# Automatic voltage regulator for self-excited generators

**Who needs it, and why**

Makers and repairers of engine-driven generators need a module that holds the output voltage steady by controlling the exciter field. It sits in the generator's terminal box, in damp, dusty, shaking surroundings.

**What it must do**
- Hold any line voltage from 190 to 460 V, at 50 or 60 Hz.
- Feed a 6 ohm field with 90 V DC and 15 A continuously, and 20 A for 10 s, from the generator's 240 V supply winding.
- Start from 5 V of residual voltage, without a battery.
- Lower the voltage when the engine runs slow.
- Let paralleled sets share reactive load, using a 1 A current transformer.
- Keep the voltage from running away if a sensing wire comes off.
- Keep a short circuit from burning out the supply winding.
- Let a technician reach all wires and settings from above.

**What it must fit**
- Four M4 screws, 143 x 93 mm apart.
- Room of 175 x 120 x 75 mm; at most 850 g.
- Fan-driven air up to 40 °C, under an earthed, screwed cover.
- Eight wires with M4 ring lugs 8 mm wide. Neighbouring terminals need 7 mm of surface distance.
- A frame lead for radio suppression and an optional 10 kilohm panel trimmer, both with 6.3 x 0.8 mm push-on receptacles.

**Volume, cost and maker**
- 20,000 a year.
- Middle-priced: cost counts, but a failure in the field costs more.
- The maker builds electronic controls. Hand soldering is its bottleneck: at most ten hand-soldered wire ends per unit.
- Mould tools should open straight wherever the part allows.

The designer's answer:

## What the field and the line ask

One half wave of 240 V averages 240 x √2 / π = 108 V. The field needs 90 V for 15 A, so one thyristor is enough for continuous duty, with a diode to carry the field current between pulses. The thyristor path then carries at most 15 / √2 = 10.6 A RMS. The 20 A overload needs 120 V, which one half wave can't give: after device drops of about 2 V, 106 V drives 17.7 A through 6 ohm. The two devices lose about 7 and 9 W.

Shaking matters because the sensing transformer alone holds about 155 g of steel: 1,176 mm² x 18 mm x 7.70 g/cm³, less 5% for the insulation between its sheets.

## Choices that set the layout

| Question | Chosen | Rejected, and why |
|---|---|---|
| Power stage | Thyristor and diode | A half-controlled bridge gives 216 V and so the full overload, but takes four devices; the half wave's shortfall is put to the buyer |
| Protection from damp and shaking | Shallow resin pour round the board | Coating leaves the transformers hanging on their pins. Filling to the top adds over half a litre of resin, more than 500 g, and buries the settings |
| Cooling | Upright finned sink | A flat plate of the same width and height runs about 70 K over the air |
| Line sensing | Transformer | A resistor divider doesn't isolate the line from the control circuit |
| Voltage and frequency selection | Push-on jumpers | A switch needs contacts insulated for over 500 V and sealed from the resin |

## One live sink for both devices

The thyristor and diode both have anode studs, and both anodes belong at F-. They bolt to one sink without insulating washers. The sink is therefore live, and the generator's cover is its guard. VOLT is set with the machine running and that cover off, so all live parts, even the unplugged selector blades 1 mm below their rims, need a vented insulating guard that only a tool releases. It must leave the trimmers open, and the sink's temperature must be tested under it. Safe setting of VOLT is missed until the guard is designed: its vents, its fixing to the tray and the leads' way out have to be worked out, and so does its cover over lug barrels that reach past the barrier walls. This guard, the timer and the varistor's disconnect below aren't in the model that follows, and all three hold up its release.

The sink is 91 x 20 x 54.5 mm with eight fins. About 420 mm of outline over the 50 mm above the resin gives 21,000 mm². At an assumed 25 W/m²K, 16 W raises it about 30 K. In 40 °C air that leaves some 55 K up to a 125 °C junction, or 6 K/W for the diode. The flat plate would leave only 1.7 K/W.

The studs are 17.5 mm apart, which leaves 0.9 mm between the hexagons. The diode is tightened first, while a socket still fits.

## Three taps for 190 to 460 V

The sensing primary has 8,000 turns, tapped at 4,000 and 5,600, for 440, 220 and 308 V. The VOLT trimmer covers 70 to 127% of each tap, so the nominal ranges overlap. At its upper end the core sees 0.07 V per turn. A 14 x 18 mm tongue has about 239 mm² of steel, after 5% for the insulation between its sheets. At 50 Hz that gives 0.07 / (4.44 x 50 x 239 x 10⁻⁶) = 1.32 T. After tolerances, the 220 V tap reaches 255 V, the middle tap covers 238 to 357 V and the 440 V tap starts at 340 V, so neighbours still overlap by 17 V. A middle tap for 380 V, at 6,900 turns, would start at 293 V and could leave 255 to 293 V uncovered. Sets for 380 V therefore use the 440 V tap.

A smaller transformer isolates the signal from the 1 A current transformer, and DROOP sets how much of it is used. STAB sets the damping, and U/F the speed below which the voltage falls.

Residual voltage fires a sensitive pilot thyristor, which fires the main one, so no control supply is needed at start. If the sensed half waves stop, a guard shorts the pilot's gate. A quick-acting 12.5 A ceramic fuse protects the supply winding.

## Resin in, contacts out

Heights are measured from the mounting face:

- The board's top lies at 11 mm, the resin at 15.5 mm and the tray's rim at 16.5 mm.
- The trimmers' faces are also at 16.5 mm, 1 mm clear of the resin.
- The board stands 4.1 mm above the floor. The sink's screw heads and washers take 3.2 mm of that.
- Seven 4 mm holes in the board let resin in and air out below it.
- The terminal screws reach below the resin level, so they end in blind wells.
- The selector's contact floors are 1.5 mm above the resin.

Nine barrier walls separate eight terminals at 10 mm pitch. The gaps are 8.5 mm at the foot, for 8 mm lugs. Each terminal's two 4 x 0.8 mm legs give 6.4 mm² for 15 A.

The selector uses 6.3 x 0.8 mm blades. A panel trimmer can therefore take the place of one jumper. A separate tab takes the frame lead.

## Materials and processes at 20,000 a year

| Piece | Material | Process and what it asks |
|---|---|---|
| Tray | ABS V0 | Injection moulding; 1° draft, 1.8 mm walls, thicker round the screw holes |
| Barrier body, transformer cases | PBT-GF30 V0 | Injection moulding; straight opening |
| Selector housing | PA6 V0 | Injection moulding; pockets under the seats |
| Bobbins | PPS-GF40 | Injection moulding; two slides, pins moulded in |
| Heat sink | Aluminium 6063-T6 | Extruded, sawn and drilled |
| Terminals, blades, frame tab | Brass C260 | Stamped and tinned |
| Pins | Brass C260 | Headed from wire and tinned |
| Cores, yokes | Electrical steel M400-50A | Stamped and interlocked |
| Windings | Copper | Wound on the bobbins |
| Board | FR4 | Etched and drilled; 70 µm copper |
| Transformer fills | Epoxy | Poured into the upturned cases |
| Potting | Polyurethane | Poured under vacuum into the level tray |

The stud devices, fuse and holder, trimmers, small electronic parts, ring lug, receptacles and fasteners are bought. The terminal screws come with captive washers and clamp plates.

## Order of assembly

1. Wind the bobbins, insert the cores and glue on the yokes. Case and fill the transformers.
2. Press the terminals and blades into their housings, and run in the terminal screws.
3. Bolt the diode, then the thyristor, to the sink.
4. Solder the small parts, transformers and strips to the board. Screw on the sink from below.
5. Solder the leads and test.
6. Lay the board in the tray, pour and cure.
7. Fit the fuse and jumpers, and preset the trimmers.

## Check against the brief

| Target | Verdict |
|---|---|
| 190 to 460 V, 50 or 60 Hz | Nominal range 154 to 559 V; estimated 170 to 510 V after tolerances, with overlaps of 17 V between the taps, which are to be tested |
| 90 V DC | Met: 108 V before device drops of about 2 V |
| 15 A continuously | To be tested for temperature |
| 20 A for 10 s | Missed: about 17.7 A into 6 ohm from 240 V; the fuse then carries its full 12.5 A. Will that do for the buyer, or is the bridge worth twice the loss and a larger sink? |
| Start from 5 V | To be tested |
| Slow engine, load sharing | To be tested |
| Lost sensing wire | To be tested; estimated fall to 20 to 35 V |
| Short circuit | To be tested |
| Access from above | Met for eight screws, the frame tab, four trimmers and three jumpers; all but the trimmers with the guard off. Safe setting of VOLT is missed until there is a guard |
| Mounting | Met: 5 mm holes, 143 x 93 mm apart |
| Room | Met without the guard: 155 x 105 mm, about 66 mm high over the voltage jumper; the guard's fit in the 9 mm above is to be checked |
| 850 g | Met without the guard: 720 g, which leaves 130 g for it and the new parts, to be weighed |
| 40 °C air | To be tested; the tray's floor may run 30 K hotter, which limits lasting use to air of about 50 °C |
| Damp, dust and shaking | To be tested |
| M4 lugs, 8 mm wide | Met: 10 mm pitch less a 1.5 mm wall leaves 8.5 mm |
| 7 mm surface distance | Met with the lugs straight: about 8 mm round the walls' ends |
| Push-on leads | Met: 6.3 x 0.8 mm blades and tab |
| Ten hand-soldered wire ends | Met: eight on the leads; the windings' ends are dip-soldered to their pins |
| Straight-opening moulds | Met except for the bobbins, whose bores need slides |
| Middle price | Not costed |

Some weak spots remain. Slow sets may overshoot by 8 to 20% at start, and very small, fast ones may hunt. DROOP at mid-travel raises the no-load voltage by about 2%, so VOLT is trimmed again after it. Protection against lasting overload is missed: there is no over-excitation timer, and the varistor has no thermal disconnect, so only the fuse guards against it. A timer must cut the field to 15 A after 10 s, as the fuse holds at 17.7 A; how it senses the field current, and where its parts go, have to be worked out. The varistor needs a built-in thermal disconnect, clear of the resin that could hold it shut; its size, its support above the resin and its place on the board have to be worked out too. Faults under the resin mean a new module.

design.py (build123d, millimetres) builds the pieces and their assembly, and ends with product, the parts list, where each made piece names the folder of its shop programs. Its other words: bodies: what moves as one, the first standing still; joins: how the copies of a body hold; joints: a tree, each at 0 in the pose drawn; after: joints that move first; holds_by: the pair that keeps a setting, or hand, or load; couples: gears, screws, belts and cables; order: each copy with the way it comes from, and how far; show: about six seconds of the product at work; stands: false if it is held, hung or bolted down; mounted: what a wall, door or bench holds; comes_out: pulls right out; part_of: the larger machine; in_place: wound, tied or threaded where it sits; yearly: how many are made in a year; spec: the ratings, loads, sizes and flows of such a product; tools: tool points with their payload; harnesses: wires and cables with their ends, holds and runs, cut to length. Part 1 of 2:

FILE: design.py
"""Potted automatic voltage regulator, 15 A, for a self-excited generator."""
from functools import cache
from typing import NamedTuple

from build123d import *


ON_FLOOR = (Align.CENTER, Align.CENTER, Align.MIN)
HANGING = (Align.CENTER, Align.CENTER, Align.MAX)
DRAFT = 1
FINE_DRAFT = 0.6
SLOT_PLAY, BARB, BARB_L = 0.1, 0.2, 1.2  # a barb on each edge of a leg bites into its moulded slot
LEAD_IN, LEAD_ANGLE = 0.6, 30  # chamfer on legs, slots and receptacles
STAND_OFF = 0.5  # lets the resin run under the barrier strip and the transformers

# Tray; its four holes take M4 screws with washers and lock nuts, at 0.5 N m
TRAY_L, TRAY_W, TRAY_H, TRAY_R, WALL, EDGE_R = 155, 105, 16.5, 6, 1.8, 0.5
FOOT_D, FOOT_H, MOUNT_D = 10.8, 3.5, 5
MOUNT_L, MOUNT_W = TRAY_L - 2 * TRAY_R, TRAY_W - 2 * TRAY_R
BOSS, BOSS_R = 11.5, 5.5
PIT_D, PIT_OFF, PIT_DEPTH = 1.6, 3.7, 4
FLUTES, FLUTE_X, FLUTE_PITCH, FLUTE_R, FLUTE_DEPTH = 6, 59.5, 1.8, 0.9, 0.4
FLOOR_Z = FOOT_H + WALL
LEDGE_L, LEDGE_T, LEDGE_PITCH = 3, 1.2, 40
POST_D, POSTS = 2.4, [(-43, -39), (-3, -39), (32, -39), (-47, 38), (-9, 38), (-31, -12), (47, 15), (47, -22)]
RESIN_Z = 15.5

# Board
BOARD_T, BOARD_TOP, BOARD_GAP = 1.6, 11, 0.6
BOARD_Z = BOARD_TOP - BOARD_T
TAIL = 3.2  # pins and leads below the board's top
# The resin runs under the board, and the air leaves, through these holes; one lies under each transformer
FLOW_D, FLOW_HOLES = 4, [(34.5, 46), (-70, 35.5), (-35, 36), (-58, -13), (-12, -11), (34, -43), (46, 11)]
# Cathode, diode, gate, sink and voltage leads: place, hole and jacket
WIRE_PADS = {"J3": ((31.5, 3.5), 2.4, 3.5), "J4": ((35.5, -12), 2.4, 3.5), "J5": ((26, 19), 1.5, 2.5),
             "J6": ((66, -25), 2.8, 4.1), "J7": ((32, 37), 1.9, 3.2)}

# Surface-mount parts under the resin: package, its room, and each part's x, y and turn
CHIPS = [
    ("R0805", (3, 1.5, 0.8), {"R2": (-27.5, 28, 180), "R3": (-55, 36, 180), "R4": (-47, 36, 0), "R5": (-60.5, 4, 0),
        "R6": (-55, 4, 0), "R7": (-55, 20, 180), "R8": (-49.5, 8, 0), "R9": (-55, 12, 180), "R10": (-60.5, 8, 0),
        "R13": (-33, 12, 180), "R14": (-44, 8, 0), "R15": (-33, 20, 0), "R16": (-33, 16, 0), "R17": (-27.5, 16, 0),
        "R18": (-3, 21, 0), "R22": (9, 14.5, 0), "R23": (22, 14, 270), "R24": (-49.5, 28, 180), "R25": (-55, 28, 180),
        "R26": (-60.5, 24, 180), "R27": (-55, 16, 180), "R28": (-27.5, 36, 0), "R29": (-33, 28, 180), "R35": (-44, 4, 0),
        "R36": (-50.5, 22, 90), "R38": (-22, 16, 180), "R39": (-16.5, 28, 0), "R40": (-16.5, 32, 180), "R41": (-11, 24, 180),
        "R42": (15.5, 15, 0)}),
    ("R1206", (4.2, 1.9, 1), {"R11": (37.5, -5, 90), "R12": (37.5, 1, 90)}),
    ("R2512", (7.3, 3.5, 1.3), {"R1": (-19, 36, 180), "R19": (21, 35, 180), "R20": (11, 35, 180), "R30": (-55.7, -39.4, 90),
        "R31": (-59.6, -39.4, 90), "R33": (49, -7, 90), "R34": (49, 3, 90), "R37": (1, 35, 180), "R43": (-63.5, -39.4, 90)}),
    ("R4020", (11.4, 5.6, 3), {"R21": (19.5, 27, 180), "R32": (27, -5, 90)}),
    ("C0805", (3, 1.6, 1.2), {"C4": (-50, 16, 90), "C5": (-38.5, 4, 0), "C6": (-55, 8, 180), "C7": (-60.5, 12, 180),
        "C11": (-33, 24, 0), "C13": (-50.5, 11.5, 0), "C15": (-49.5, 4, 0), "C16": (-60, -30.2, 0), "C17": (9, 11.5, 0)}),
    ("C1210", (4.2, 2.8, 2), {"C1": (-22, 24, 180), "C2": (-22, 28, 180), "C14": (-11, 28, 0)}),
    ("C2220", (7, 5.6, 3.6), {"C18": (33.4, 11.5, 270)}),
    ("SOD-123", (4.3, 1.9, 2.5), {"D1": (-16.5, 16, 0), "D2": (-22, 20, 180), "D3": (-16.5, 12, 180), "D4": (-27.5, 20, 180),
        "D5": (-22, 32, 0), "D6": (-27.5, 24, 0), "D7": (-55, 32, 180), "D8": (-49.5, 32, 0), "D9": (-22, 12, 0),
        "D10": (-11, 16, 0), "D12": (-16.5, 24, 0), "D13": (-60.5, 16, 180), "D14": (-38.5, 28, 0), "D16": (-60.5, 32, 180),
        "D17": (-44, 32, 0), "D19": (-11, 20, 0)}),
    ("SMA", (6.6, 3.1, 2.5), {"D11": (29.5, 30, 0), "D15": (43, -11, 180), "D18": (15.5, 11.5, 0)}),
    ("SOT-23", (3.5, 3, 1.2), {"Q2": (-2, 25, 0), "Q3": (-60.5, 28, 180), "Q4": (-60.5, 20, 0), "Q5": (-27.5, 12, 180),
        "Q6": (-11, 32, 0)}),
    ("SOT-223", (8.4, 6.8, 1.8), {"Q1": (9, 23, 90)}),
    ("SOIC-14", (7, 8.8, 1.9), {"U1": (-44, 16, 0)}),
    ("varistor", (10.1, 6.1, 3.3), {"MOV1": (19.5, -4, 90)}),
]

# Heat sink: live at F-, so it has no earth; the generator's cover guards it, and its fan cools it
SINK_X, SINK_W, SINK_D, SINK_H, WEB = 59.4, 91, 20, 54.5, 3.5
FINS, FIN_FIRST, FIN_PITCH, FIN_ROOT, FIN_TIP, SINK_R = 4, 18.3, 8.8, 3.6, 1.6, 0.5
PORT_X, PORT_Y = -4.6, FIN_FIRST + 1.5 * FIN_PITCH
PORT_D, PORT_SLIT, PORT_LAND = 2.3, 1.2, 7.2
SINK_SCREW, SINK_SCREW_L, SINK_SCREW_HOLE = 2.9, 13, 3.2  # ST2.9, forming its own thread in the port
STUD, STUD_L, STUD_HOLE = 6, 11.5, 6.4

# Stud devices: TO-48 thyristor and DO-5 diode, with lengths from the seat; the paste on the seats is left out
THYRISTOR_Z, THYRISTOR_AF, THYRISTOR_D, THYRISTOR_L = 41, 14, 12.5, 13
DIODE_Z, DIODE_AF, DIODE_D, DIODE_L = 23.5, 17, 14.5, 11
HEX_T, WELD_RING, SEAL_D, SEAL_T, SEAL_SUNK, STEM_D = 3.5, 1.5, 10, 1, 0.5, 2.6
EYE_AT, EYE_L, EYE_W, EYE_T = 24, 8, 5.5, 4
GATE_AT, GATE_D, GATE_L = (-2.2, -2.8), 1.4, 19
TAG_FROM, TAG_TO, SOLDER_AT, SOLDER_R = 15, 25.5, 20, 2.3
SINK_WASHER = (3.1, 6.2, 0.8)  # DIN 127 B
STUD_WASHER = (6.4, 12, 1.4)  # smooth conical spring washer, pressed flat
STUD_NUT = (STUD, 10, 3)  # ISO 4035 M6: thread, flats, height
LUG_D, LUG_T, LUG_NECK, LUG_BARREL, LUG_L, LUG_ANGLE = 12, 1, 4.6, 5.6, 16, 30  # M6 ring lug

# Barrier strip: M4 screws, for lugs to 8.5 wide; 8 mm of creepage from way to way, for 510 V
# From the left: 1 A current transformer (2), sensing (2), F-, F+, supply neutral, fused supply
WAYS, PITCH, BARRIER_AT = 8, 10, (-12.7, -39.4)
BARRIER_T, BARRIER_W, BARRIER_H, BARRIER_R = 1.5, 16.2, 18.4, 2.5
DECK_W, DECK_H = 13.6, 8.4
DECK_T, DECK_WALL, SADDLE_ANGLE = 2.8, 1.2, 76
TERMINAL_T, TERMINAL_W, TERMINAL_SPAN, TERMINAL_H, TERMINAL_R = 0.8, 7, 9.4, 10.8, 0.65
COLLAR_H = 1.1  # drawn from the terminal and tapped
LEG_W, LEG_PITCH, LEG_SLOT = 4, TERMINAL_SPAN - TERMINAL_T, (4.8, 1.3)
LEG_BARB_Z = DECK_H - DECK_T / 2
CLAMP_W, CLAMP_T, CLAMP_R, PIP_R, PIP_H, PIP_PITCH = 7.6, 0.8, 0.8, 0.7, 0.4, 5.8
SCREW, SCREW_L, SCREW_PITCH, HEAD_D, HEAD_H = 4, 8, 0.7, 6.5, 2.2
SCREW_NECK, CAPTIVE_BORE = (3.4, 1.7), 3.6  # the thread is rolled after washer and plate are on, and keeps them there
SCREW_WASHER = (CAPTIVE_BORE, 6.5, 0.8)
HEAD_Z = TERMINAL_H + CLAMP_T + SCREW_WASHER[2]
SCREW_LIFT = TERMINAL_H - (HEAD_Z - SCREW_L)  # until the tip leaves the terminal
WELL_L, WELL_W, WELL_Z = 6.6, 5.2, HEAD_Z - SCREW_L - 0.7  # blind, so that no resin reaches the screw

# Selector strip; blades and receptacles to IEC 61210, 6.3 x 0.8
CELLS, CELL_PITCH, SELECTOR_AT = 7, 12.7, (-15, 43.3)
CELL_L, CELL_W, CELL_H, CELL_R, LINK_W, PLINTH_H = 11.2, 6.4, 16, 0.8, 3.2, 6
MOUTH_L, MOUTH_W = 8.4, 4.2
BLADE_Y = -0.9  # the blade stands forward in its cell, which takes the rolls of receptacles to 3.6 high behind it
SEAT_Z, SEAT_T = 6, 2.2
BLADE_W, BLADE_T, BLADE_L, BLADE_H, BLADE_CHAMFER, BLADE_R = 6.3, 0.8, 7.8, 15, 1, 0.3
TIP_T = 0.4  # both faces are bevelled to this over the chamfer's length
DETENT_D, DETENT_DOWN = 1.7, 4.5
SHOULDER_W, SHANK_W, BLADE_TAIL_W, BLADE_HOLE = 7.6, 4, 1.6, 2.2
SHANK_BARB_Z = SEAT_Z - SEAT_T / 2
PLUGGED = [0, 1, 2, 3, 6]  # remote 10k trimmer bridged, 60 Hz, 440 V tap
CLIP_Z, CLIP_W, CLIP_H, CLIP_L, CLIP_T, CLIP_GAP, CLIP_BITE = 7.5, 7.6, 3.1, 8, 0.4, 2.6, 0.1
NECK_L, BARREL_D, BARREL_L = 2.2, 3.4, 5
CLIP_JAW = BLADE_T / 2 - CLIP_BITE  # back and rolled lips spring onto the blade
BARREL_Y = BARREL_D / 2 - CLIP_JAW - CLIP_T
SLEEVE_D, SLEEVE_MOUTH, SLEEVE_L, CRIMP_Z, CRIMP_R, CRIMP_DEPTH = 4.8, 5.6, 11, 3.5, 4, 0.3

# Frame tab, 6.3 x 0.8: a lead from it to the generator's frame earths the radio suppression capacitor
TAB_AT, TAB_H = (33.4, 20.3), 18
TAB_LEG_W, TAB_LEG_PITCH, TAB_HOLE = 1.2, 5, 1.6

# Trimmers (STAB, VOLT, U/F, DROOP) and the capacitors that stand out of the resin
TRIMMERS = [(-70, 2.5 - 11.4 * i) for i in range(4)]
TRIMMER_W, TRIMMER_H, ROTOR_D, ROTOR_H, TRIMMER_TURN = 7, 5.5, 3.6, 2, 270
TRIMMER_PINS = [(-2.54, 0), (0, 2.54), (2.54, 0)]
LEAD_D, LEAD_HOLE = 0.6, 0.8
BEADS, BEAD_D, BEAD_H, BEAD_PITCH = [(-68, 29.5), (-68, 22.5)], 3.6, 6.2, 2.5
FILM_CAPS, FILM_CAP = [(-67.3, 14), (-44, 25.5)], (7.2, 3.5, 7, 5)  # length, width, height, lead pitch
SNUBBER_AT, SNUBBER_CAP = (27, -21), (18, 5, 12, 15)

# Supply fuse, of the IEC 60127 size 5 x 20, behind the sink; it carries the thyristor's half wave, 10.6 A at most for 15 A of field.
# The holder's closed base lifts the clips 3 mm clear of the resin, and its low stops leave the fuse's ends to the fingers
FUSE_AT, FUSE_Z = (69, 23), 10.5
FUSE_D, FUSE_L, FUSE_CAP_L, FUSE_TUBE_D = 5.2, 20, 5, 4.8
HOLDER_L, HOLDER_W, HOLDER_H, HOLDER_FLOOR, HOLDER_ROOM, HOLDER_PITCH = 25, 9.6, 10, 7.5, 21.2, 22.5

# Transformers on EI 42 and EI 30 laminations
CASE_WALL, CASE_R, CASE_EDGE = 1, 0.8, 0.4
RIB_T, RIB_PLAY, RIB_LEAD = 1, 0.05, 5  # ribs centre the core, and so the pins, in the case
BOBBIN_WALL, BOBBIN_PLAY, FLANGE_T = 1.1, 0.2, 1.2
COIL_GAP, COIL_MARGIN = 2, 1  # from a coil to the core's legs, and to the rim of its flanges
RAIL_W, GROOVE_W, GROOVE_DEPTH, GROOVE_ROOF = 3.4, 1.2, 1.1, 0.7
PIN_D, PIN_TOP, PIN_HEAD_D, PIN_HEAD_H, PIN_HOLE = 1, 3.3, 1.5, 0.5, 1.3
LEADOUT, FILL_Z = 0.3, 0.8


class Transformer(NamedTuple):
    at: tuple
    case: tuple  # length, width, height of the shoulder
    cap: tuple  # length, width, height above the shoulder
    ei: float  # size of the EI lamination
    stack: float
    primary_l: float
    divider: float  # flange between the windings
    primary_pins: tuple  # x in the rear row
    secondary_pins: tuple  # x in the front row

    tongue = property(lambda t: t.ei / 3)
    window = property(lambda t: t.ei / 6)
    axis_z = property(lambda t: t.case[2] - CASE_WALL - t.stack / 2)
    bobbin_l = property(lambda t: t.ei / 2 - 2 * BOBBIN_PLAY)
    tube_w = property(lambda t: t.tongue + 2 * (BOBBIN_PLAY + BOBBIN_WALL))
    tube_h = property(lambda t: t.stack + 2 * (BOBBIN_PLAY + BOBBIN_WALL))
    coil_w = property(lambda t: t.tongue + 2 * (t.window - COIL_GAP))
    coil_h = property(lambda t: t.stack + 2 * (t.window - COIL_GAP))
    flange_w = property(lambda t: t.tongue + 2 * (t.window - BOBBIN_PLAY))
    flange_h = property(lambda t: t.coil_h + 2 * COIL_MARGIN)
    divider_y = property(lambda t: t.bobbin_l / 2 - FLANGE_T - t.primary_l - t.divider / 2)
    rail_z = property(lambda t: t.axis_z - t.flange_h / 2)
    groove_h = property(lambda t: (t.flange_h - t.tube_h) / 2)
    rail_top = property(lambda t: t.rail_z + t.groove_h + GROOVE_ROOF)
    row = property(lambda t: (t.bobbin_l + RAIL_W) / 2)
    pins = property(lambda t: [(x, t.row) for x in t.primary_pins] + [(x, -t.row) for x in t.secondary_pins])


SENSING = Transformer((-7.5, -9.6), (46, 38, 26.5), (32, 27, 6.5), 42, 18, 12, 2.4, (-7.5, -2.5, 2.5, 7.5), (-10, -7.5, -5, -2.5))
DROOP = Transformer((-47.8, -14.3), (33.5, 28.5, 17), (24.5, 21.5, 4.5), 30, 10, 7.4, 1.6, (-5, 5), (-5, 5))


def on_board(points, turn=0):
    return [Location((x, y, BOARD_TOP), (0, 0, turn)) for x, y in points]


def row(centre, pitch, count):
    return [(centre[0] + pitch * (i - (count - 1) / 2), centre[1]) for i in range(count)]


TERMINALS = row(BARRIER_AT, PITCH, WAYS)
BLADES = row((SELECTOR_AT[0], SELECTOR_AT[1] + BLADE_Y), CELL_PITCH, CELLS)
TAB_LEGS = [(TAB_AT[0], TAB_AT[1] + side * TAB_LEG_PITCH / 2) for side in (-1, 1)]
PINS = [(t.at[0] + x, t.at[1] + y) for t in (SENSING, DROOP) for x, y in t.pins]
FUSE_PINS = [(FUSE_AT[0], FUSE_AT[1] + side * HOLDER_PITCH / 2) for side in (-1, 1)]
SINK_SCREWS = [(SINK_X + PORT_X, y) for y in (-PORT_Y, PORT_Y)]
AT_SENSING, AT_DROOP, AT_BARRIER, AT_SELECTOR, AT_SINK = on_board([SENSING.at, DROOP.at, BARRIER_AT, SELECTOR_AT, (SINK_X, 0)])
AT_SNUBBER, AT_TAB, AT_FUSE = on_board([SNUBBER_AT, TAB_AT, FUSE_AT], 90)
AT_FUSE_CLIPS = [AT_FUSE, AT_FUSE * Rot(Z=180)]
AT_SINK_WASHERS = [Location((x, y, BOARD_Z), (180, 0, 0)) for x, y in SINK_SCREWS]
AT_SINK_SCREWS = [place * Pos(Z=SINK_WASHER[2]) for place in AT_SINK_WASHERS]
AT_THYRISTOR, AT_DIODE = (Plane((SINK_X - WEB, 0, BOARD_TOP + z), (0, -1, 0), (-1, 0, 0)).location for z in (THYRISTOR_Z, DIODE_Z))
AT_LUG = Plane((SINK_X, 0, BOARD_TOP + THYRISTOR_Z), (0, -1, 0), (1, 0, 0)).location * Rot(Z=LUG_ANGLE)
AT_STUD_WASHERS = [Location((SINK_X + lug, 0, BOARD_TOP + z), (0, 90, 0)) for lug, z in ((LUG_T, THYRISTOR_Z), (0, DIODE_Z))]
AT_CLIPS = [place * Pos(Z=CLIP_Z) for place in on_board(BLADES[i] for i in PLUGGED)]


def tray_room(gap=0):
    """The room between the tray's walls and bosses, less a gap all round."""
    with BuildSketch() as room:
        Rectangle(TRAY_L - 2 * (WALL + gap), TRAY_W - 2 * (WALL + gap))
        with GridLocations(TRAY_L, TRAY_W, 2, 2):
            RectangleRounded(2 * (BOSS + gap), 2 * (BOSS + gap), BOSS_R + gap, mode=Mode.SUBTRACT)
    return room.sketch


@cache
def make_tray():
    rim, room = Plane.XY.offset(TRAY_H), tray_room()
    with BuildPart() as tray:
        with BuildSketch(rim):
            RectangleRounded(TRAY_L, TRAY_W, TRAY_R)
        extrude(amount=FOOT_H - TRAY_H, taper=DRAFT)
        fillet(tray.edges().group_by(Axis.Z)[-1], EDGE_R)
        with BuildSketch(rim):
            add(room)
        extrude(amount=FLOOR_Z - TRAY_H, taper=DRAFT, mode=Mode.SUBTRACT)
        fillet(tray.edges().group_by(Axis.Z)[1], EDGE_R)
        with BuildSketch(Plane.XY.offset(FOOT_H)), GridLocations(MOUNT_L, MOUNT_W, 2, 2):
            Circle(FOOT_D / 2)
        extrude(amount=-FOOT_H, taper=DRAFT)
        with BuildSketch(rim), GridLocations(MOUNT_L, MOUNT_W, 2, 2):
            Circle(MOUNT_D / 2)
        extrude(amount=-TRAY_H, taper=-DRAFT, mode=Mode.SUBTRACT)
        with BuildSketch(rim):
            for off in (-2 * PIT_OFF, 2 * PIT_OFF):
                with GridLocations(MOUNT_L + off, MOUNT_W - off, 2, 2):
                    Circle(PIT_D / 2)
        extrude(amount=-PIT_DEPTH, taper=DRAFT, mode=Mode.SUBTRACT)
        with BuildSketch(Plane.XY.offset(FLOOR_Z)):  # ledges and posts carry the board
            with GridLocations(LEDGE_PITCH, TRAY_W - WALL - LEDGE_L, 4, 2):
                Rectangle(LEDGE_T, LEDGE_L)
            with GridLocations(TRAY_L - WALL - LEDGE_L, LEDGE_PITCH, 2, 2):
                Rectangle(LEDGE_L, LEDGE_T)
            with Locations(POSTS):
                Circle(POST_D / 2)
        extrude(amount=BOARD_Z - FLOOR_Z, taper=DRAFT)
        for side in (-1, 1):  # grip flutes, leaning with the wall
            with Locations(Location((FLUTE_X, side * (TRAY_W / 2 + FLUTE_R - FLUTE_DEPTH), TRAY_H), (-side * DRAFT, 0, 0))):
                with GridLocations(FLUTE_PITCH, 0, FLUTES, 1):
                    Cylinder(FLUTE_R, 2 * (TRAY_H - FOOT_H) + 1, mode=Mode.SUBTRACT)
    return tray.part


def board_blank():
    outline = tray_room(BOARD_GAP)
    with BuildPart() as blank:
        extrude(outline, BOARD_T)
        with Locations(FLOW_HOLES):
            Hole(FLOW_D / 2)
    return blank.part


def make_board():
    blank = board_blank()
    leads = [(x + u, y + v) for x, y in TRIMMERS for u, v in TRIMMER_PINS]
    leads += [p for at in BEADS for p in row(at, BEAD_PITCH, 2)] + [p for at in FILM_CAPS for p in row(at, FILM_CAP[3], 2)]
    leads += [(SNUBBER_AT[0], SNUBBER_AT[1] + side * SNUBBER_CAP[3] / 2) for side in (-1, 1)]
    holes = [(LEAD_HOLE, leads), (PIN_HOLE, PINS + FUSE_PINS), (BLADE_HOLE, BLADES), (TAB_HOLE, TAB_LEGS),
             (SINK_SCREW_HOLE, SINK_SCREWS), *[(d, [at]) for at, d, _ in WIRE_PADS.values()]]
    with BuildPart() as board:
        add(blank)
        with BuildSketch():
            for d, points in holes:
                with Locations(points):
                    Circle(d / 2)
            with Locations(TERMINALS), GridLocations(0, LEG_PITCH, 1, 2):
                SlotOverall(*LEG_SLOT)
        extrude(amount=BOARD_T, mode=Mode.SUBTRACT)
    return board.part


def sink_profile():
    """The extruded section; its back lies on x = 0."""
    with BuildSketch() as profile:
        Rectangle(WEB, SINK_W / 2, align=(Align.MAX, Align.MIN))
        with Locations([(0, FIN_FIRST + i * FIN_PITCH) for i in range(FINS)]):
            Polygon((-WEB, -FIN_ROOT / 2), (-WEB, FIN_ROOT / 2), (-SINK_D, FIN_TIP / 2), (-SINK_D, -FIN_TIP / 2), align=None)
        Rectangle(2 * SINK_D, SINK_W, mode=Mode.INTERSECT)
        with Locations((0, PORT_Y)):
            Rectangle(PORT_LAND, FIN_PITCH, align=(Align.MAX, Align.CENTER))
        fillet(profile.vertices().filter_by(lambda v: v.Y > 1), SINK_R)
        with Locations((PORT_X, PORT_Y)):
            Circle(PORT_D / 2, mode=Mode.SUBTRACT)
            Rectangle(PORT_LAND, PORT_SLIT, align=(Align.MAX, Align.CENTER), mode=Mode.SUBTRACT)
        mirror(about=Plane.XZ)
    return profile.sketch


@cache
def make_heat_sink():
    profile = sink_profile()
    with BuildPart() as sink:
        extrude(profile, SINK_H, dir=(0, 0, 1))
        with BuildSketch(Plane.YZ), Locations((0, THYRISTOR_Z), (0, DIODE_Z)):
            Circle(STUD_HOLE / 2)
        extrude(amount=-WEB, mode=Mode.SUBTRACT)
    return sink.part


def stud_can(across_flats, can_d, can_l, turn=0):
    """Stud, hexagon and can of a power semiconductor; the seat lies on z = 0."""
    with BuildPart() as can:
        with BuildSketch():
            RegularPolygon(across_flats / 2, 6, major_radius=False, rotation=turn)
        extrude(amount=HEX_T)
        Cone(across_flats / 2 + HEX_T, across_flats / 2, HEX_T, align=ON_FLOOR, mode=Mode.INTERSECT)
        Cylinder(can_d / 2, can_l, align=ON_FLOOR)
        fillet(can.edges().sort_by(Axis.Z)[-1], 0.8)
        with Locations((0, 0, can_l)):
            Cylinder(SEAL_D / 2, SEAL_T + SEAL_SUNK, align=HANGING, mode=Mode.SUBTRACT)
        Cylinder(across_flats / 2 - 0.2, HEX_T + WELD_RING, align=ON_FLOOR)
        Cylinder(STUD / 2, STUD_L, align=HANGING)
    return can.part


@cache
def make_thyristor():
    can = stud_can(THYRISTOR_AF, THYRISTOR_D, THYRISTOR_L, 30)  # flats upright, for an open spanner from above
    with BuildPart() as thyristor:
        with BuildSketch(Plane.YZ), Locations((0, EYE_AT)):  # the cathode eye and its solder as one lump
            SlotOverall(EYE_L, EYE_W, rotation=90)
        extrude(amount=EYE_T / 2, both=True)
        fillet(thyristor.edges().filter_by(Plane.YZ), 1.5)
        Cylinder(STEM_D / 2, EYE_AT, align=ON_FLOOR)
        add(can)
        with Locations(GATE_AT):
            Cylinder(GATE_D / 2, GATE_L, align=ON_FLOOR)
    return thyristor.part


@cache
def make_diode():
    can = stud_can(DIODE_AF, DIODE_D, DIODE_L)
    with BuildPart() as diode:
        add(can)
        Cylinder(STEM_D / 2, (TAG_FROM + TAG_TO) / 2, align=ON_FLOOR)
        fillet(diode.edges().sort_by(Axis.Z)[-1], 1)
        with BuildSketch(Plane.XZ), Locations((0, (TAG_FROM + TAG_TO) / 2)):  # cathode tag
            RectangleRounded(BLADE_W, TAG_TO - TAG_FROM, 0.6)
        extrude(amount=BLADE_T / 2, both=True)
        with Locations(Location((0, 0, SOLDER_AT), (-90, 0, 0))):  # the solder that fills its eye
            Sphere(SOLDER_R, arc_size1=0, align=ON_FLOOR)
    return diode.part


def make_seal(device, can_l):
    with BuildPart() as seal:
        with Locations((0, 0, can_l - SEAL_SUNK)):
            Cylinder(SEAL_D / 2, SEAL_T, align=HANGING)
        add(device, mode=Mode.SUBTRACT)
    return seal.part


def make_washer(bore, outside, thickness):
    with BuildPart() as washer:
        Cylinder(outside / 2, thickness, align=ON_FLOOR)
        Hole(bore / 2)
    return washer.part


def make_spring_washer(bore, outside, thickness):
    ring = make_washer(bore, outside, thickness)
    with BuildPart() as washer:
        add(ring)
        with Locations(Location((outside / 2, 0, thickness / 2), (30, 0, 0))):
            Box(outside * 0.6, 0.3, 4 * thickness, mode=Mode.SUBTRACT)
    return washer.part


def make_nut(d, across_flats, height):
    with BuildPart() as nut:
        with BuildSketch():
            RegularPolygon(across_flats / 2, 6, major_radius=False)
        extrude(amount=height)
        Hole(d / 2)
    return nut.part


def make_ring_lug():
    with BuildPart() as lug:
        with BuildSketch():
            Circle(LUG_D / 2)
            Rectangle(LUG_L - BARREL_L + 0.6, LUG_NECK, align=(Align.MIN, Align.CENTER))
            Circle(STUD_HOLE / 2, mode=Mode.SUBTRACT)
        extrude(amount=LUG_T)
        with BuildSketch(Plane.YZ.offset(LUG_L)), Locations((0, LUG_BARREL / 2 + 0.1)):
            Circle(LUG_BARREL / 2)
            Circle(LUG_BARREL / 2 - LUG_T, mode=Mode.SUBTRACT)
        extrude(amount=-BARREL_L)
    return lug.part


def make_screw(d, length, head_d, head_h):
    """Pan head with a cross recess."""
    with BuildPart() as screw:
        Cylinder(head_d / 2, head_h, align=ON_FLOOR)
        fillet(screw.edges().sort_by(Axis.Z)[-1], head_h / 2)
        Cylinder(d / 2, length, align=HANGING)
        for plane in (Plane.XZ, Plane.YZ):
            with BuildSketch(plane), Locations((0, head_h)):
                Polygon((-d / 2, 0), (-d / 5, -0.7 * head_h), (d / 5, -0.7 * head_h), (d / 2, 0), align=None)
            extrude(amount=d / 8, both=True, mode=Mode.SUBTRACT)
    return screw.part


def make_sink_screw():
    return make_screw(SINK_SCREW, SINK_SCREW_L, 5.5, 2.4)


def make_terminal_screw():
    plain = make_screw(SCREW, SCREW_L, HEAD_D, HEAD_H)
    with BuildPart() as screw:
        add(plain)
        with BuildSketch():
            Circle(HEAD_D / 2)
            Circle(SCREW_NECK[0] / 2, mode=Mode.SUBTRACT)
        extrude(amount=-SCREW_NECK[1], mode=Mode.SUBTRACT)
    return screw.part


@cache
def make_barrier_body():
    pocket, seat = (PITCH - BARRIER_T - 0.2, DECK_W - 2 * DECK_WALL), TERMINAL_H - TERMINAL_T
    with BuildPart() as body:
        with BuildSketch(), GridLocations(PITCH, 0, WAYS + 1, 1):
            Rectangle(BARRIER_T, BARRIER_W)
        extrude(amount=BARRIER_H, taper=FINE_DRAFT)
        fillet(body.edges().filter_by(Axis.X).group_by(Axis.Z)[-1], BARRIER_R)
        with BuildSketch(Plane.XY.offset(STAND_OFF)):
            Rectangle(WAYS * PITCH, DECK_W)
        extrude(amount=DECK_H - STAND_OFF, taper=FINE_DRAFT)
        with BuildSketch(), GridLocations(PITCH, 0, WAYS, 1):  # pockets under the wells
            Rectangle(*pocket)
        extrude(amount=WELL_Z - DECK_WALL, taper=FINE_DRAFT, mode=Mode.SUBTRACT)
        with BuildSketch(), GridLocations(PITCH, 0, WAYS, 1):  # and round the legs
            Rectangle(*pocket)
            Rectangle(PITCH, WELL_W + 2 * DECK_WALL - 0.2, mode=Mode.SUBTRACT)
        extrude(amount=DECK_H - DECK_T, taper=FINE_DRAFT, mode=Mode.SUBTRACT)
        with BuildSketch(Plane.XY.offset(DECK_H - DECK_T)), GridLocations(PITCH, LEG_PITCH, WAYS, 2):
            Rectangle(LEG_W + SLOT_PLAY, TERMINAL_T + SLOT_PLAY)
        extrude(amount=DECK_T, mode=Mode.SUBTRACT)
        with BuildSketch(Plane.XY.offset(DECK_H - LEAD_IN)), GridLocations(PITCH, 0, WAYS, 1):  # mouths of the slots
            Rectangle(LEG_W + SLOT_PLAY, TERMINAL_SPAN + SLOT_PLAY)
        extrude(amount=LEAD_IN, taper=-LEAD_ANGLE, mode=Mode.SUBTRACT)
        with BuildSketch(Plane.YZ), Locations((0, seat)):  # saddle under the terminals
            Trapezoid(LEG_PITCH - TERMINAL_T - SLOT_PLAY, seat - DECK_H + LEAD_IN, SADDLE_ANGLE, align=(Align.CENTER, Align.MAX))
        extrude(amount=WAYS * PITCH / 2, both=True)
        with BuildSketch(Plane.XY.offset(seat)), GridLocations(PITCH, 0, WAYS, 1):
            Rectangle(WELL_L, WELL_W)
        extrude(amount=WELL_Z - seat, taper=FINE_DRAFT, mode=Mode.SUBTRACT)
    return body.part


def barb(width, z):
    """Ramp and shoulder of a barb on the +x edge of a leg."""
    return [(width / 2, z - BARB_L), (width / 2 + BARB, z), (width / 2, z)]


def both_edges(half):
    return half + [(-x, z) for x, z in reversed(half)]


def leg_edge():
    """The +x edge of a terminal's leg, from its tip to the shoulder."""
    return [(LEG_W / 2 - LEAD_IN, -TAIL), (LEG_W / 2, 2 * LEAD_IN - TAIL), *barb(LEG_W, LEG_BARB_Z), (LEG_W / 2, DECK_H)]


@cache
def make_terminal():
    with BuildPart() as terminal:
        with BuildSketch(Plane.YZ):
            RectangleRounded(TERMINAL_SPAN, 2 * TERMINAL_H, TERMINAL_R + TERMINAL_T)
            RectangleRounded(TERMINAL_SPAN - 2 * TERMINAL_T, 2 * (TERMINAL_H - TERMINAL_T), TERMINAL_R, mode=Mode.SUBTRACT)
        extrude(amount=TERMINAL_W / 2, both=True)
        with BuildSketch(Plane.XZ):
            Polygon(*both_edges([*leg_edge(), (TERMINAL_W / 2, DECK_H), (TERMINAL_W / 2, TERMINAL_H)]), align=None)
        extrude(amount=TERMINAL_SPAN, both=True, mode=Mode.INTERSECT)
        with Locations((0, 0, TERMINAL_H - TERMINAL_T)):
            Cylinder((SCREW + TERMINAL_T) / 2, COLLAR_H, align=HANGING)
        Hole(SCREW / 2)
    return terminal.part


def make_clamp_plate():
    with BuildPart() as plate:
        with BuildSketch():
            RectangleRounded(CLAMP_W, CLAMP_W, CLAMP_R)
        extrude(amount=CLAMP_T)
        with Locations((0, 0, CLAMP_T)), GridLocations(PIP_PITCH, PIP_PITCH, 2, 2):  # embossed corners
            Cone(PIP_R, PIP_R - PIP_H, PIP_H, align=ON_FLOOR)
        Hole(CAPTIVE_BORE / 2)
    return plate.part


@cache
def make_selector_housing():
    with BuildPart() as housing:
        with BuildSketch(), GridLocations(CELL_PITCH, 0, CELLS, 1):
            RectangleRounded(CELL_L, CELL_W, CELL_R)
        extrude(amount=CELL_H, taper=FINE_DRAFT)
        with BuildSketch():
            Rectangle((CELLS - 1) * CELL_PITCH, CELL_W)
        extrude(amount=PLINTH_H, taper=FINE_DRAFT)
        with BuildSketch():
            Rectangle((CELLS - 1) * CELL_PITCH, LINK_W)
        extrude(amount=CELL_H, taper=FINE_DRAFT)
        with BuildSketch(Plane.XY.offset(CELL_H)), GridLocations(CELL_PITCH, 0, CELLS, 1):
            Rectangle(MOUTH_L, MOUTH_W)
        extrude(amount=SEAT_Z - CELL_H, taper=FINE_DRAFT, mode=Mode.SUBTRACT)
        with BuildSketch(), GridLocations(CELL_PITCH, 0, CELLS, 1):
            Rectangle(MOUTH_L + 0.6, MOUTH_W)
        extrude(amount=SEAT_Z - SEAT_T, taper=FINE_DRAFT, mode=Mode.SUBTRACT)
        with Locations((0, BLADE_Y)), GridLocations(CELL_PITCH, 0, CELLS, 1):
            Box(SHANK_W + SLOT_PLAY, BLADE_T + SLOT_PLAY, SEAT_Z, align=ON_FLOOR, mode=Mode.SUBTRACT)
        with BuildSketch(Plane.XY.offset(SEAT_Z - LEAD_IN)), Locations((0, BLADE_Y)), GridLocations(CELL_PITCH, 0, CELLS, 1):
            Rectangle(SHANK_W + SLOT_PLAY, BLADE_T + SLOT_PLAY)
        extrude(amount=LEAD_IN, taper=-LEAD_ANGLE, mode=Mode.SUBTRACT)
    return housing.part


def contact_edge(height):
    """The +x edge of a 6.3 x 0.8 tab, from its shoulder to its tip."""
    return [(SHOULDER_W / 2, height - BLADE_L), (BLADE_W / 2, height - BLADE_L),
            (BLADE_W / 2, height - BLADE_CHAMFER), (BLADE_W / 2 - BLADE_CHAMFER, height)]


def blade_outline():
    return both_edges([(BLADE_TAIL_W / 2, -TAIL), (BLADE_TAIL_W / 2, 0), (SHANK_W / 2, 0), *barb(SHANK_W, SHANK_BARB_Z),
                       (SHANK_W / 2, SEAT_Z), (SHOULDER_W / 2, SEAT_Z), *contact_edge(BLADE_H)])


def tab_outline():
    inner, outer = (TAB_LEG_PITCH - TAB_LEG_W) / 2, (TAB_LEG_PITCH + TAB_LEG_W) / 2
    return both_edges([(inner, 0), (inner, -TAIL), (outer, -TAIL), (outer, 0), (SHOULDER_W / 2, 0), *contact_edge(TAB_H)])


def flat_contact(outline, height):
    with BuildPart() as contact:
        with BuildSketch(Plane.XZ) as flat:
            Polygon(*outline, align=None)
            fillet(flat.vertices().filter_by(lambda v: abs(v.Y - SHANK_BARB_Z) > BARB), BLADE_R)
            with Locations((0, height - DETENT_DOWN)):
                Circle(DETENT_D / 2, mode=Mode.SUBTRACT)
        extrude(amount=BLADE_T, both=True)
        with BuildSketch(Plane.YZ):
            Polygon(*both_edges([(BLADE_T / 2, -TAIL), (BLADE_T / 2, height - BLADE_CHAMFER), (TIP_T / 2, height)]), align=None)
        extrude(amount=SHOULDER_W, both=True, mode=Mode.INTERSECT)
    return contact.part


@cache
def make_blade():
    return flat_contact(blade_outline(), BLADE_H)


@cache
def make_frame_tab():
    return flat_contact(tab_outline(), TAB_H)


def make_receptacle():
    back = -CLIP_JAW - CLIP_T
    with BuildPart() as clip:
        with BuildSketch():
            with Locations((0, back + CLIP_H / 2)):
                RectangleRounded(CLIP_W, CLIP_H, CLIP_T + 0.2)
                RectangleRounded(CLIP_W - 2 * CLIP_T, CLIP_H - 2 * CLIP_T, 0.2, mode=Mode.SUBTRACT)
            with Locations((0, CLIP_JAW)):
                Rectangle(CLIP_GAP + 2 * CLIP_T, back + CLIP_H - CLIP_JAW, align=(Align.CENTER, Align.MIN))
                Rectangle(CLIP_GAP, CLIP_H, align=(Align.CENTER, Align.MIN), mode=Mode.SUBTRACT)
        extrude(amount=CLIP_L)
        with BuildSketch(Plane.YZ):  # flared mouth
            Polygon((-CLIP_JAW - CLIP_T / 2, 0), (CLIP_JAW + LEAD_IN, 0), (CLIP_JAW, 2 * LEAD_IN), (-CLIP_JAW, LEAD_IN), align=None)
        extrude(amount=CLIP_W / 2 - CLIP_T, both=True, mode=Mode.SUBTRACT)
        with BuildSketch(Plane.XZ.offset(CLIP_JAW)), Locations((0, CLIP_L)):
            Trapezoid(BLADE_W, NECK_L, 55, align=(Align.CENTER, Align.MIN))
        extrude(amount=CLIP_T)
        with BuildSketch(Plane.XY.offset(CLIP_L + NECK_L)), Locations((0, BARREL_Y)):
            Circle(BARREL_D / 2)
            Circle(BARREL_D / 2 - CLIP_T - 0.1, mode=Mode.SUBTRACT)
        extrude(amount=BARREL_L)
    return clip.part


def make_sleeve():
    bore, foot, mouth = BARREL_D / 2, SLEEVE_D / 2, SLEEVE_MOUTH / 2
    with BuildPart() as sleeve:
        with BuildSketch(Plane.XZ):
            Polygon((bore, 0), (foot, 0), (foot, BARREL_L), (mouth, BARREL_L + 2), (mouth, SLEEVE_L), (bore, SLEEVE_L), align=None)
        revolve()
        with Locations((0, 0, CRIMP_Z)), GridLocations(0, SLEEVE_D + 2 * (CRIMP_R - CRIMP_DEPTH), 1, 2):
            Cylinder(CRIMP_R, SLEEVE_MOUTH, rotation=(0, 90, 0), mode=Mode.SUBTRACT)
    return sleeve.part


@cache
def make_trimmer():
    with BuildPart() as trimmer:
        Box(TRIMMER_W, TRIMMER_W, TRIMMER_H, align=ON_FLOOR)
        with Locations((0, 0, TRIMMER_H)):
            Cylinder(ROTOR_D / 2 + 0.05, ROTOR_H, align=HANGING, mode=Mode.SUBTRACT)
            with PolarLocations(ROTOR_D / 2 + 0.9, 11, 90 - TRIMMER_TURN / 2, TRIMMER_TURN, endpoint=True):  # scale
                Box(0.7, 0.3, 0.2, align=HANGING, mode=Mode.SUBTRACT)
        with Locations((0, -TRIMMER_W / 2)), GridLocations(TRIMMER_W / 2, 0, 2, 1):
            Box(1, 1.6, TRIMMER_H, align=ON_FLOOR, mode=Mode.SUBTRACT)
        with Locations(TRIMMER_PINS):
            Cylinder(LEAD_D / 2, TAIL, align=HANGING)
    return trimmer.part


def make_rotor():
    with BuildPart() as rotor, Locations((0, 0, TRIMMER_H)):
        Cylinder(ROTOR_D / 2, ROTOR_H, align=HANGING)
        with PolarLocations(0, 2, angular_range=180):
            Box(ROTOR_D - 1, 0.6, 0.9, align=HANGING, mode=Mode.SUBTRACT)
    return rotor.part


def make_box_capacitor(length, width, height, pitch):
    with BuildPart() as capacitor:
        Box(length, width, height, align=ON_FLOOR)
        fillet(capacitor.edges().filter_by(Axis.Z), 0.4)
        with GridLocations(pitch, 0, 2, 1):
            Cylinder(LEAD_D / 2, TAIL, align=HANGING)
    return capacitor.part


def make_bead_capacitor():
    with BuildPart() as bead:
        Cylinder(BEAD_D / 2, BEAD_H, align=ON_FLOOR)
        fillet(bead.edges().sort_by(Axis.Z)[-1], BEAD_D / 2 - 0.1)
        with GridLocations(BEAD_PITCH, 0, 2, 1):
            Cylinder(LEAD_D / 2, TAIL, align=HANGING)
    return bead.part


def make_fuse():
    with BuildPart() as fuse, Locations(Location((0, 0, FUSE_Z), (0, 90, 0))):
        Cylinder(FUSE_TUBE_D / 2, FUSE_L)
        with Locations([(0, 0, side * (FUSE_L - FUSE_CAP_L) / 2) for side in (-1, 1)]):
            Cylinder(FUSE_D / 2, FUSE_CAP_L)
    return fuse.part


@cache
def make_fuse_clip():
    """Two jaws that spring onto the cap, a foot and a solder pin."""
    jaw = FUSE_D / 2 - CLIP_BITE  # the jaws' flared lips and their spring legs in the holder are left out
    with BuildPart() as clip:
        with BuildSketch(Plane.YZ.offset(FUSE_L / 2)), Locations((0, FUSE_Z)):
            Circle(jaw + CLIP_T)
            Circle(jaw, mode=Mode.SUBTRACT)
            Rectangle(0.8 * FUSE_D, FUSE_D, align=(Align.CENTER, Align.MIN), mode=Mode.SUBTRACT)
        extrude(amount=-FUSE_CAP_L)
        with Locations((HOLDER_PITCH / 2, 0, HOLDER_FLOOR + CLIP_T)):
            Box((HOLDER_PITCH - FUSE_L) / 2 + FUSE_CAP_L, jaw, CLIP_T, align=(Align.MAX, Align.CENTER, Align.MAX))
            Cylinder(PIN_D / 2, HOLDER_FLOOR + CLIP_T + TAIL, align=HANGING)
    return clip.part


@cache
def make_fuse_holder():
    clip = make_fuse_clip()
    with BuildPart() as holder:
        Box(HOLDER_L, HOLDER_W, HOLDER_H, align=ON_FLOOR)
        with Locations((0, 0, HOLDER_FLOOR)):
            Box(HOLDER_ROOM, HOLDER_W, HOLDER_H, align=ON_FLOOR, mode=Mode.SUBTRACT)
        with PolarLocations(0, 2):
            add(clip, mode=Mode.SUBTRACT)
    return holder.part


def case_form(t, inset=0):
    """The stepped form of a transformer case: its outside, or with an inset its hollow."""
    with BuildPart() as form:
        with BuildSketch():
            RectangleRounded(t.case[0] - 2 * inset, t.case[1] - 2 * inset, CASE_R)
        extrude(amount=t.case[2] - inset, taper=FINE_DRAFT)
        with BuildSketch(Plane.XY.offset(t.case[2] - inset)):
            RectangleRounded(t.cap[0] - 2 * inset, t.cap[1] - 2 * inset, CASE_R)
        extrude(amount=t.cap[2], taper=DRAFT)
    return form.part


@cache
def make_case(t):
    outside, hollow, shoulder = case_form(t), case_form(t, CASE_WALL), Plane.XY.offset(t.case[2] - CASE_WALL)
    with BuildPart() as ribs:
        for size, pitch in (((t.case[0] - CASE_WALL, RIB_T), (0, t.tongue, 1, 2)), ((RIB_T, t.case[1] - CASE_WALL), (t.tongue, 0, 2, 1))):
            with BuildSketch(shoulder), GridLocations(*pitch):
                Rectangle(*size)
            extrude(amount=-t.stack, taper=FINE_DRAFT)
        with BuildSketch(shoulder):
            Rectangle(t.ei + 2 * RIB_PLAY, t.ei - t.window + 2 * RIB_PLAY)
        extrude(amount=-t.stack, taper=-RIB_LEAD, mode=Mode.SUBTRACT)
    with BuildPart() as case:
        add(outside)
        fillet([e for face in case.faces().filter_by(Plane.XY).sort_by(Axis.Z)[1:] for e in face.outer_wire().edges()], CASE_EDGE)
        add(hollow, mode=Mode.SUBTRACT)
        add(ribs.part)
        Box(t.cap[0], t.case[1], STAND_OFF, align=ON_FLOOR, mode=Mode.SUBTRACT)
    return case.part


def make_core(t):
    """The stack of E laminations, open to the front; it seats on the case's shoulder."""
    with BuildPart() as core:
        with BuildSketch(Plane.XY.offset(t.axis_z)):
            with Locations((0, t.window / 2)):
                Rectangle(t.ei, t.ei / 2 + t.window)
            with GridLocations(t.tongue + t.window, 0, 2, 1):
                Rectangle(t.window, t.ei / 2, mode=Mode.SUBTRACT)
        extrude(amount=t.stack / 2, both=True)
    return core.part


def make_yoke(t):
    with BuildPart() as yoke, Locations((0, -t.ei / 4 - t.window / 2, t.axis_z)):
        Box(t.ei, t.window, t.stack)
    return yoke.part


@cache
def make_bobbin(t):
    """Two chambers, and under each end a pin rail with a groove for each lead; its bore is that of an EI bobbin."""
    end, pin = (t.bobbin_l - FLANGE_T) / 2, make_pin()
    groove = t.bobbin_l / 2 - FLANGE_T
    with BuildPart() as bobbin:
        with BuildSketch(Plane.XY.offset(t.axis_z)):
            Rectangle(t.tube_w, 2 * end)
        extrude(amount=t.tube_h / 2, both=True, taper=FINE_DRAFT)
        with BuildSketch(Plane.XY.offset(t.axis_z)):
            with Locations((0, -end), (0, end)):
                Rectangle(t.flange_w, FLANGE_T)
            with Locations((0, t.divider_y)):
                Rectangle(t.flange_w, t.divider)
        extrude(amount=t.flange_h / 2, both=True, taper=FINE_DRAFT)
        with BuildSketch(Plane.XY.offset(t.rail_top)), GridLocations(0, 2 * t.row - FLANGE_T / 2, 1, 2):
            Rectangle(t.coil_w, RAIL_W + FLANGE_T / 2)
        extrude(amount=t.rail_z - t.rail_top, taper=DRAFT)
        with BuildSketch(Plane.XY.offset(t.rail_z)), Locations([(x, groove * y / t.row) for x, y in t.pins]):
            Rectangle(GROOVE_W, 2 * GROOVE_DEPTH)
        extrude(amount=t.groove_h, taper=FINE_DRAFT, mode=Mode.SUBTRACT)
        with BuildSketch(Plane.XZ), Locations((0, t.axis_z)):
            Rectangle(t.tongue + 2 * BOBBIN_PLAY, t.stack + 2 * BOBBIN_PLAY)
        extrude(amount=t.bobbin_l / 2, both=True, taper=-FINE_DRAFT, mode=Mode.SUBTRACT)
        with Locations(t.pins):
            add(pin, mode=Mode.SUBTRACT)
    return bobbin.part


def winding(t, side, length, pins):
    """A coil against the rear (+1) or front (-1) flange; its leads drop down the grooves, clear of the turns, and wrap their pins."""
    cheek = t.bobbin_l / 2 - FLANGE_T
    middle, drop = side * (cheek - length / 2), cheek + GROOVE_DEPTH - 1.5 * LEADOUT
    lead = [(cheek - LEADOUT, t.groove_h - LEADOUT), (drop, t.groove_h - LEADOUT), (drop, -LEADOUT), (t.row, -LEADOUT), (t.row, 0),
            (drop + LEADOUT, 0), (drop + LEADOUT, t.groove_h), (cheek - LEADOUT, t.groove_h)]
    with BuildPart() as coil:
        with BuildSketch(Plane.XZ.offset(-middle)), Locations((0, t.axis_z)):
            RectangleRounded(t.coil_w, t.coil_h, (t.coil_w - t.tube_w) / 2)
            Rectangle(t.tube_w, t.tube_h, mode=Mode.SUBTRACT)
        extrude(amount=length / 2, both=True)
        with BuildSketch(*[Plane.YZ.offset(x) for x in pins]):
            Polygon(*[(side * y, t.rail_z + z) for y, z in lead[::side]], align=None)
        extrude(amount=LEADOUT / 2, both=True)
        with Locations([(x, side * t.row, t.rail_z) for x in pins]):
            Cylinder(PIN_D / 2 + LEADOUT, LEADOUT, align=HANGING)
            Cylinder(PIN_D / 2, LEADOUT, align=HANGING, mode=Mode.SUBTRACT)
    return coil.part


def make_primary(t):
    return winding(t, 1, t.primary_l, t.primary_pins)


def make_secondary(t):
    return winding(t, -1, t.bobbin_l - 2 * FLANGE_T - t.divider - t.primary_l, t.secondary_pins)


@cache
def make_pin():
    with BuildPart() as pin, Locations((0, 0, PIN_TOP)):
        Cylinder(PIN_D / 2, PIN_TOP + TAIL, align=HANGING)
        Cylinder(PIN_HEAD_D / 2, PIN_HEAD_H, align=HANGING)  # anchors it in the rail
    return pin.part


def make_fill(t):
    hollow = case_form(t, CASE_WALL)
    inside = [make_case(t), make_core(t), make_yoke(t), make_bobbin(t), make_primary(t), make_secondary(t),
              *[Pos(p) * make_pin() for p in t.pins]]
    with BuildPart() as fill:
        add(hollow)
        split(bisect_by=Plane.XY.offset(FILL_Z))
        add(inside, mode=Mode.SUBTRACT)
        # the films that soak in round the coils, the tongue and the flanges are left out
        with BuildSketch(Plane.XZ), Locations((0, t.axis_z)):
            RectangleRounded(t.coil_w, t.coil_h, (t.coil_w - t.tube_w) / 2)
        extrude(amount=(t.bobbin_l - FLANGE_T) / 2, both=True, mode=Mode.SUBTRACT)
        with Locations((0, 0, t.axis_z)):
            Box(t.tube_w - BOBBIN_WALL, t.ei / 2, t.tube_h - BOBBIN_WALL, mode=Mode.SUBTRACT)
            with GridLocations(0, t.ei / 2 - FLANGE_T / 2, 1, 2):
                Box(t.ei - t.window, FLANGE_T, t.stack, mode=Mode.SUBTRACT)
    return fill.solids().sort_by(SortBy.VOLUME)[-1]


def make_potting():
    """The resin fills the tray to its level, round all that stands in it."""
    # small parts leave it plain boxes, and what seeps under the selector strip is left out
    wetted = [(make_tray(), [Pos()]), (make_heat_sink(), [AT_SINK]),
              *[(make_case(t), on_board([t.at])) for t in (SENSING, DROOP)], (make_pin(), on_board(PINS)),
              *[(split(case_form(t, CASE_WALL / 2), Plane.XY.offset(FILL_Z)), on_board([t.at])) for t in (SENSING, DROOP)],
              (make_barrier_body(), [AT_BARRIER]), (make_terminal(), on_board(TERMINALS)),
              (make_selector_housing(), [AT_SELECTOR]), (make_blade(), on_board(BLADES)), (make_frame_tab(), [AT_TAB]),
              (make_trimmer(), on_board(TRIMMERS)), (make_bead_capacitor(), on_board(BEADS)),
              (make_box_capacitor(*FILM_CAP), on_board(FILM_CAPS)), (make_box_capacitor(*SNUBBER_CAP), [AT_SNUBBER]),
              (make_fuse_holder(), [AT_FUSE]), (make_fuse_clip(), AT_FUSE_CLIPS),
              (make_spring_washer(*SINK_WASHER), AT_SINK_WASHERS), (make_sink_screw(), AT_SINK_SCREWS),
              *[(Cylinder(d / 2, TRAY_H, align=ON_FLOOR), on_board([at])) for at, _, d in WIRE_PADS.values()],
              *[(Box(*room, align=ON_FLOOR), [Location((x, y, BOARD_TOP), (0, 0, turn)) for x, y, turn in places.values()])
                for _, room, places in CHIPS],
              (board_blank(), [Pos(Z=BOARD_Z)])]
    with BuildPart() as potting:
        with BuildSketch(Plane.XY.offset(FLOOR_Z)):
            Rectangle(TRAY_L - 2 * WALL, TRAY_W - 2 * WALL)
        extrude(amount=RESIN_Z - FLOOR_Z)
        add([place * piece for piece, places in wetted for place in places], mode=Mode.SUBTRACT)
    return potting.solids().sort_by(SortBy.VOLUME)[-1]

if __name__ == "__main__":
    terminal_screw, receptacle = make_terminal_screw(), make_receptacle()
    stab, volt, knee, droop = on_board(TRIMMERS)
    assembly = Compound(children=[
        Location() * make_tray(),  # Tray-1
        Location() * make_potting(),  # Potting-1
        Pos(Z=BOARD_Z) * make_board(),  # Board-1
        AT_SINK * make_heat_sink(),  # Heat sink-1
        *[place * make_spring_washer(*SINK_WASHER) for place in AT_SINK_WASHERS],  # Sink washer
        *[place * make_sink_screw() for place in AT_SINK_SCREWS],  # Sink screw
        AT_THYRISTOR * make_thyristor(),  # Thyristor-1
        AT_THYRISTOR * make_seal(make_thyristor(), THYRISTOR_L),  # Thyristor glass-1
        AT_DIODE * make_diode(),  # Diode-1
        AT_DIODE * make_seal(make_diode(), DIODE_L),  # Diode glass-1
        AT_LUG * make_ring_lug(),  # Ring lug-1
        *[place * make_washer(*STUD_WASHER) for place in AT_STUD_WASHERS],  # Stud washer
        *[place * Pos(Z=STUD_WASHER[2]) * make_nut(*STUD_NUT) for place in AT_STUD_WASHERS],  # Stud nut
        AT_BARRIER * make_barrier_body(),  # Barrier body-1
        *[place * make_terminal() for place in on_board(TERMINALS)],  # Terminal
        *[place * Pos(Z=TERMINAL_H) * make_clamp_plate() for place in on_board(TERMINALS)],  # Clamp plate
        *[place * Pos(Z=TERMINAL_H + CLAMP_T) * make_spring_washer(*SCREW_WASHER) for place in on_board(TERMINALS)],  # Terminal washer
        *[place * Pos(Z=HEAD_Z) * terminal_screw for place in on_board(TERMINALS)],  # Terminal screw
        AT_SELECTOR * make_selector_housing(),  # Selector housing-1
        *[place * make_blade() for place in on_board(BLADES)],  # Blade
        AT_TAB * make_frame_tab(),  # Frame tab-1
        *[place * receptacle for place in AT_CLIPS],  # Receptacle
        *[place * Pos(0, BARREL_Y, CLIP_L + NECK_L) * make_sleeve() for place in AT_CLIPS],  # Receptacle sleeve
        AT_SENSING * make_case(SENSING),  # Sensing case-1
        AT_SENSING * make_core(SENSING),  # Sensing core-1
        AT_SENSING * make_yoke(SENSING),  # Sensing yoke-1
        AT_SENSING * make_bobbin(SENSING),  # Sensing bobbin-1
        AT_SENSING * make_primary(SENSING),  # Sensing primary-1
        AT_SENSING * make_secondary(SENSING),  # Sensing secondary-1
        AT_SENSING * make_fill(SENSING),  # Sensing fill-1
        AT_DROOP * make_case(DROOP),  # Droop case-1
        AT_DROOP * make_core(DROOP),  # Droop core-1
        AT_DROOP * make_yoke(DROOP),  # Droop yoke-1
        AT_DROOP * make_bobbin(DROOP),  # Droop bobbin-1
        AT_DROOP * make_primary(DROOP),  # Droop primary-1
        AT_DROOP * make_secondary(DROOP),  # Droop secondary-1
        AT_DROOP * make_fill(DROOP),  # Droop fill-1
        *[place * make_pin() for place in on_board(PINS)],  # Pin
        *[place * make_trimmer() for place in (stab, droop)],  # Trimmer
        *[place * make_rotor() for place in (stab, droop)],  # Trimmer rotor
        volt * make_trimmer(),  # Voltage trimmer-1
        volt * make_rotor(),  # Voltage rotor-1
        knee * make_trimmer(),  # Frequency trimmer-1
        knee * make_rotor(),  # Frequency rotor-1
        *[place * make_bead_capacitor() for place in on_board(BEADS)],  # Bead capacitor
        *[place * make_box_capacitor(*FILM_CAP) for place in on_board(FILM_CAPS)],  # Film capacitor
        AT_SNUBBER * make_box_capacitor(*SNUBBER_CAP),  # Snubber capacitor-1
        AT_FUSE * make_fuse_holder(),  # Fuse holder-1
        *[place * make_fuse_clip() for place in AT_FUSE_CLIPS],  # Fuse clip
        AT_FUSE * make_fuse(),  # Fuse-1
    ])


def made(name, material, finish):
    return {name: {"folder": name.lower().replace(" ", "_"), "material": material, "finish": finish}}


def bought(name, unit, material, finish, grams, **more):
    return {name: {"bought": unit, "material": material, "finish": finish, "grams": grams, **more}}


def thread(d, pitch, length, neck=0):
    return [{"male": True, "d": d, "pitch": pitch, "from": [0, 0, -neck], "to": [0, 0, -length]}]


def copies(name, last, first=1):
    return [f"{name}-{i}" for i in range(first, last + 1)]


def put(names, way=(0, 0, 1), travel=30):
    return {"put": names, "from": way, "travel": travel}
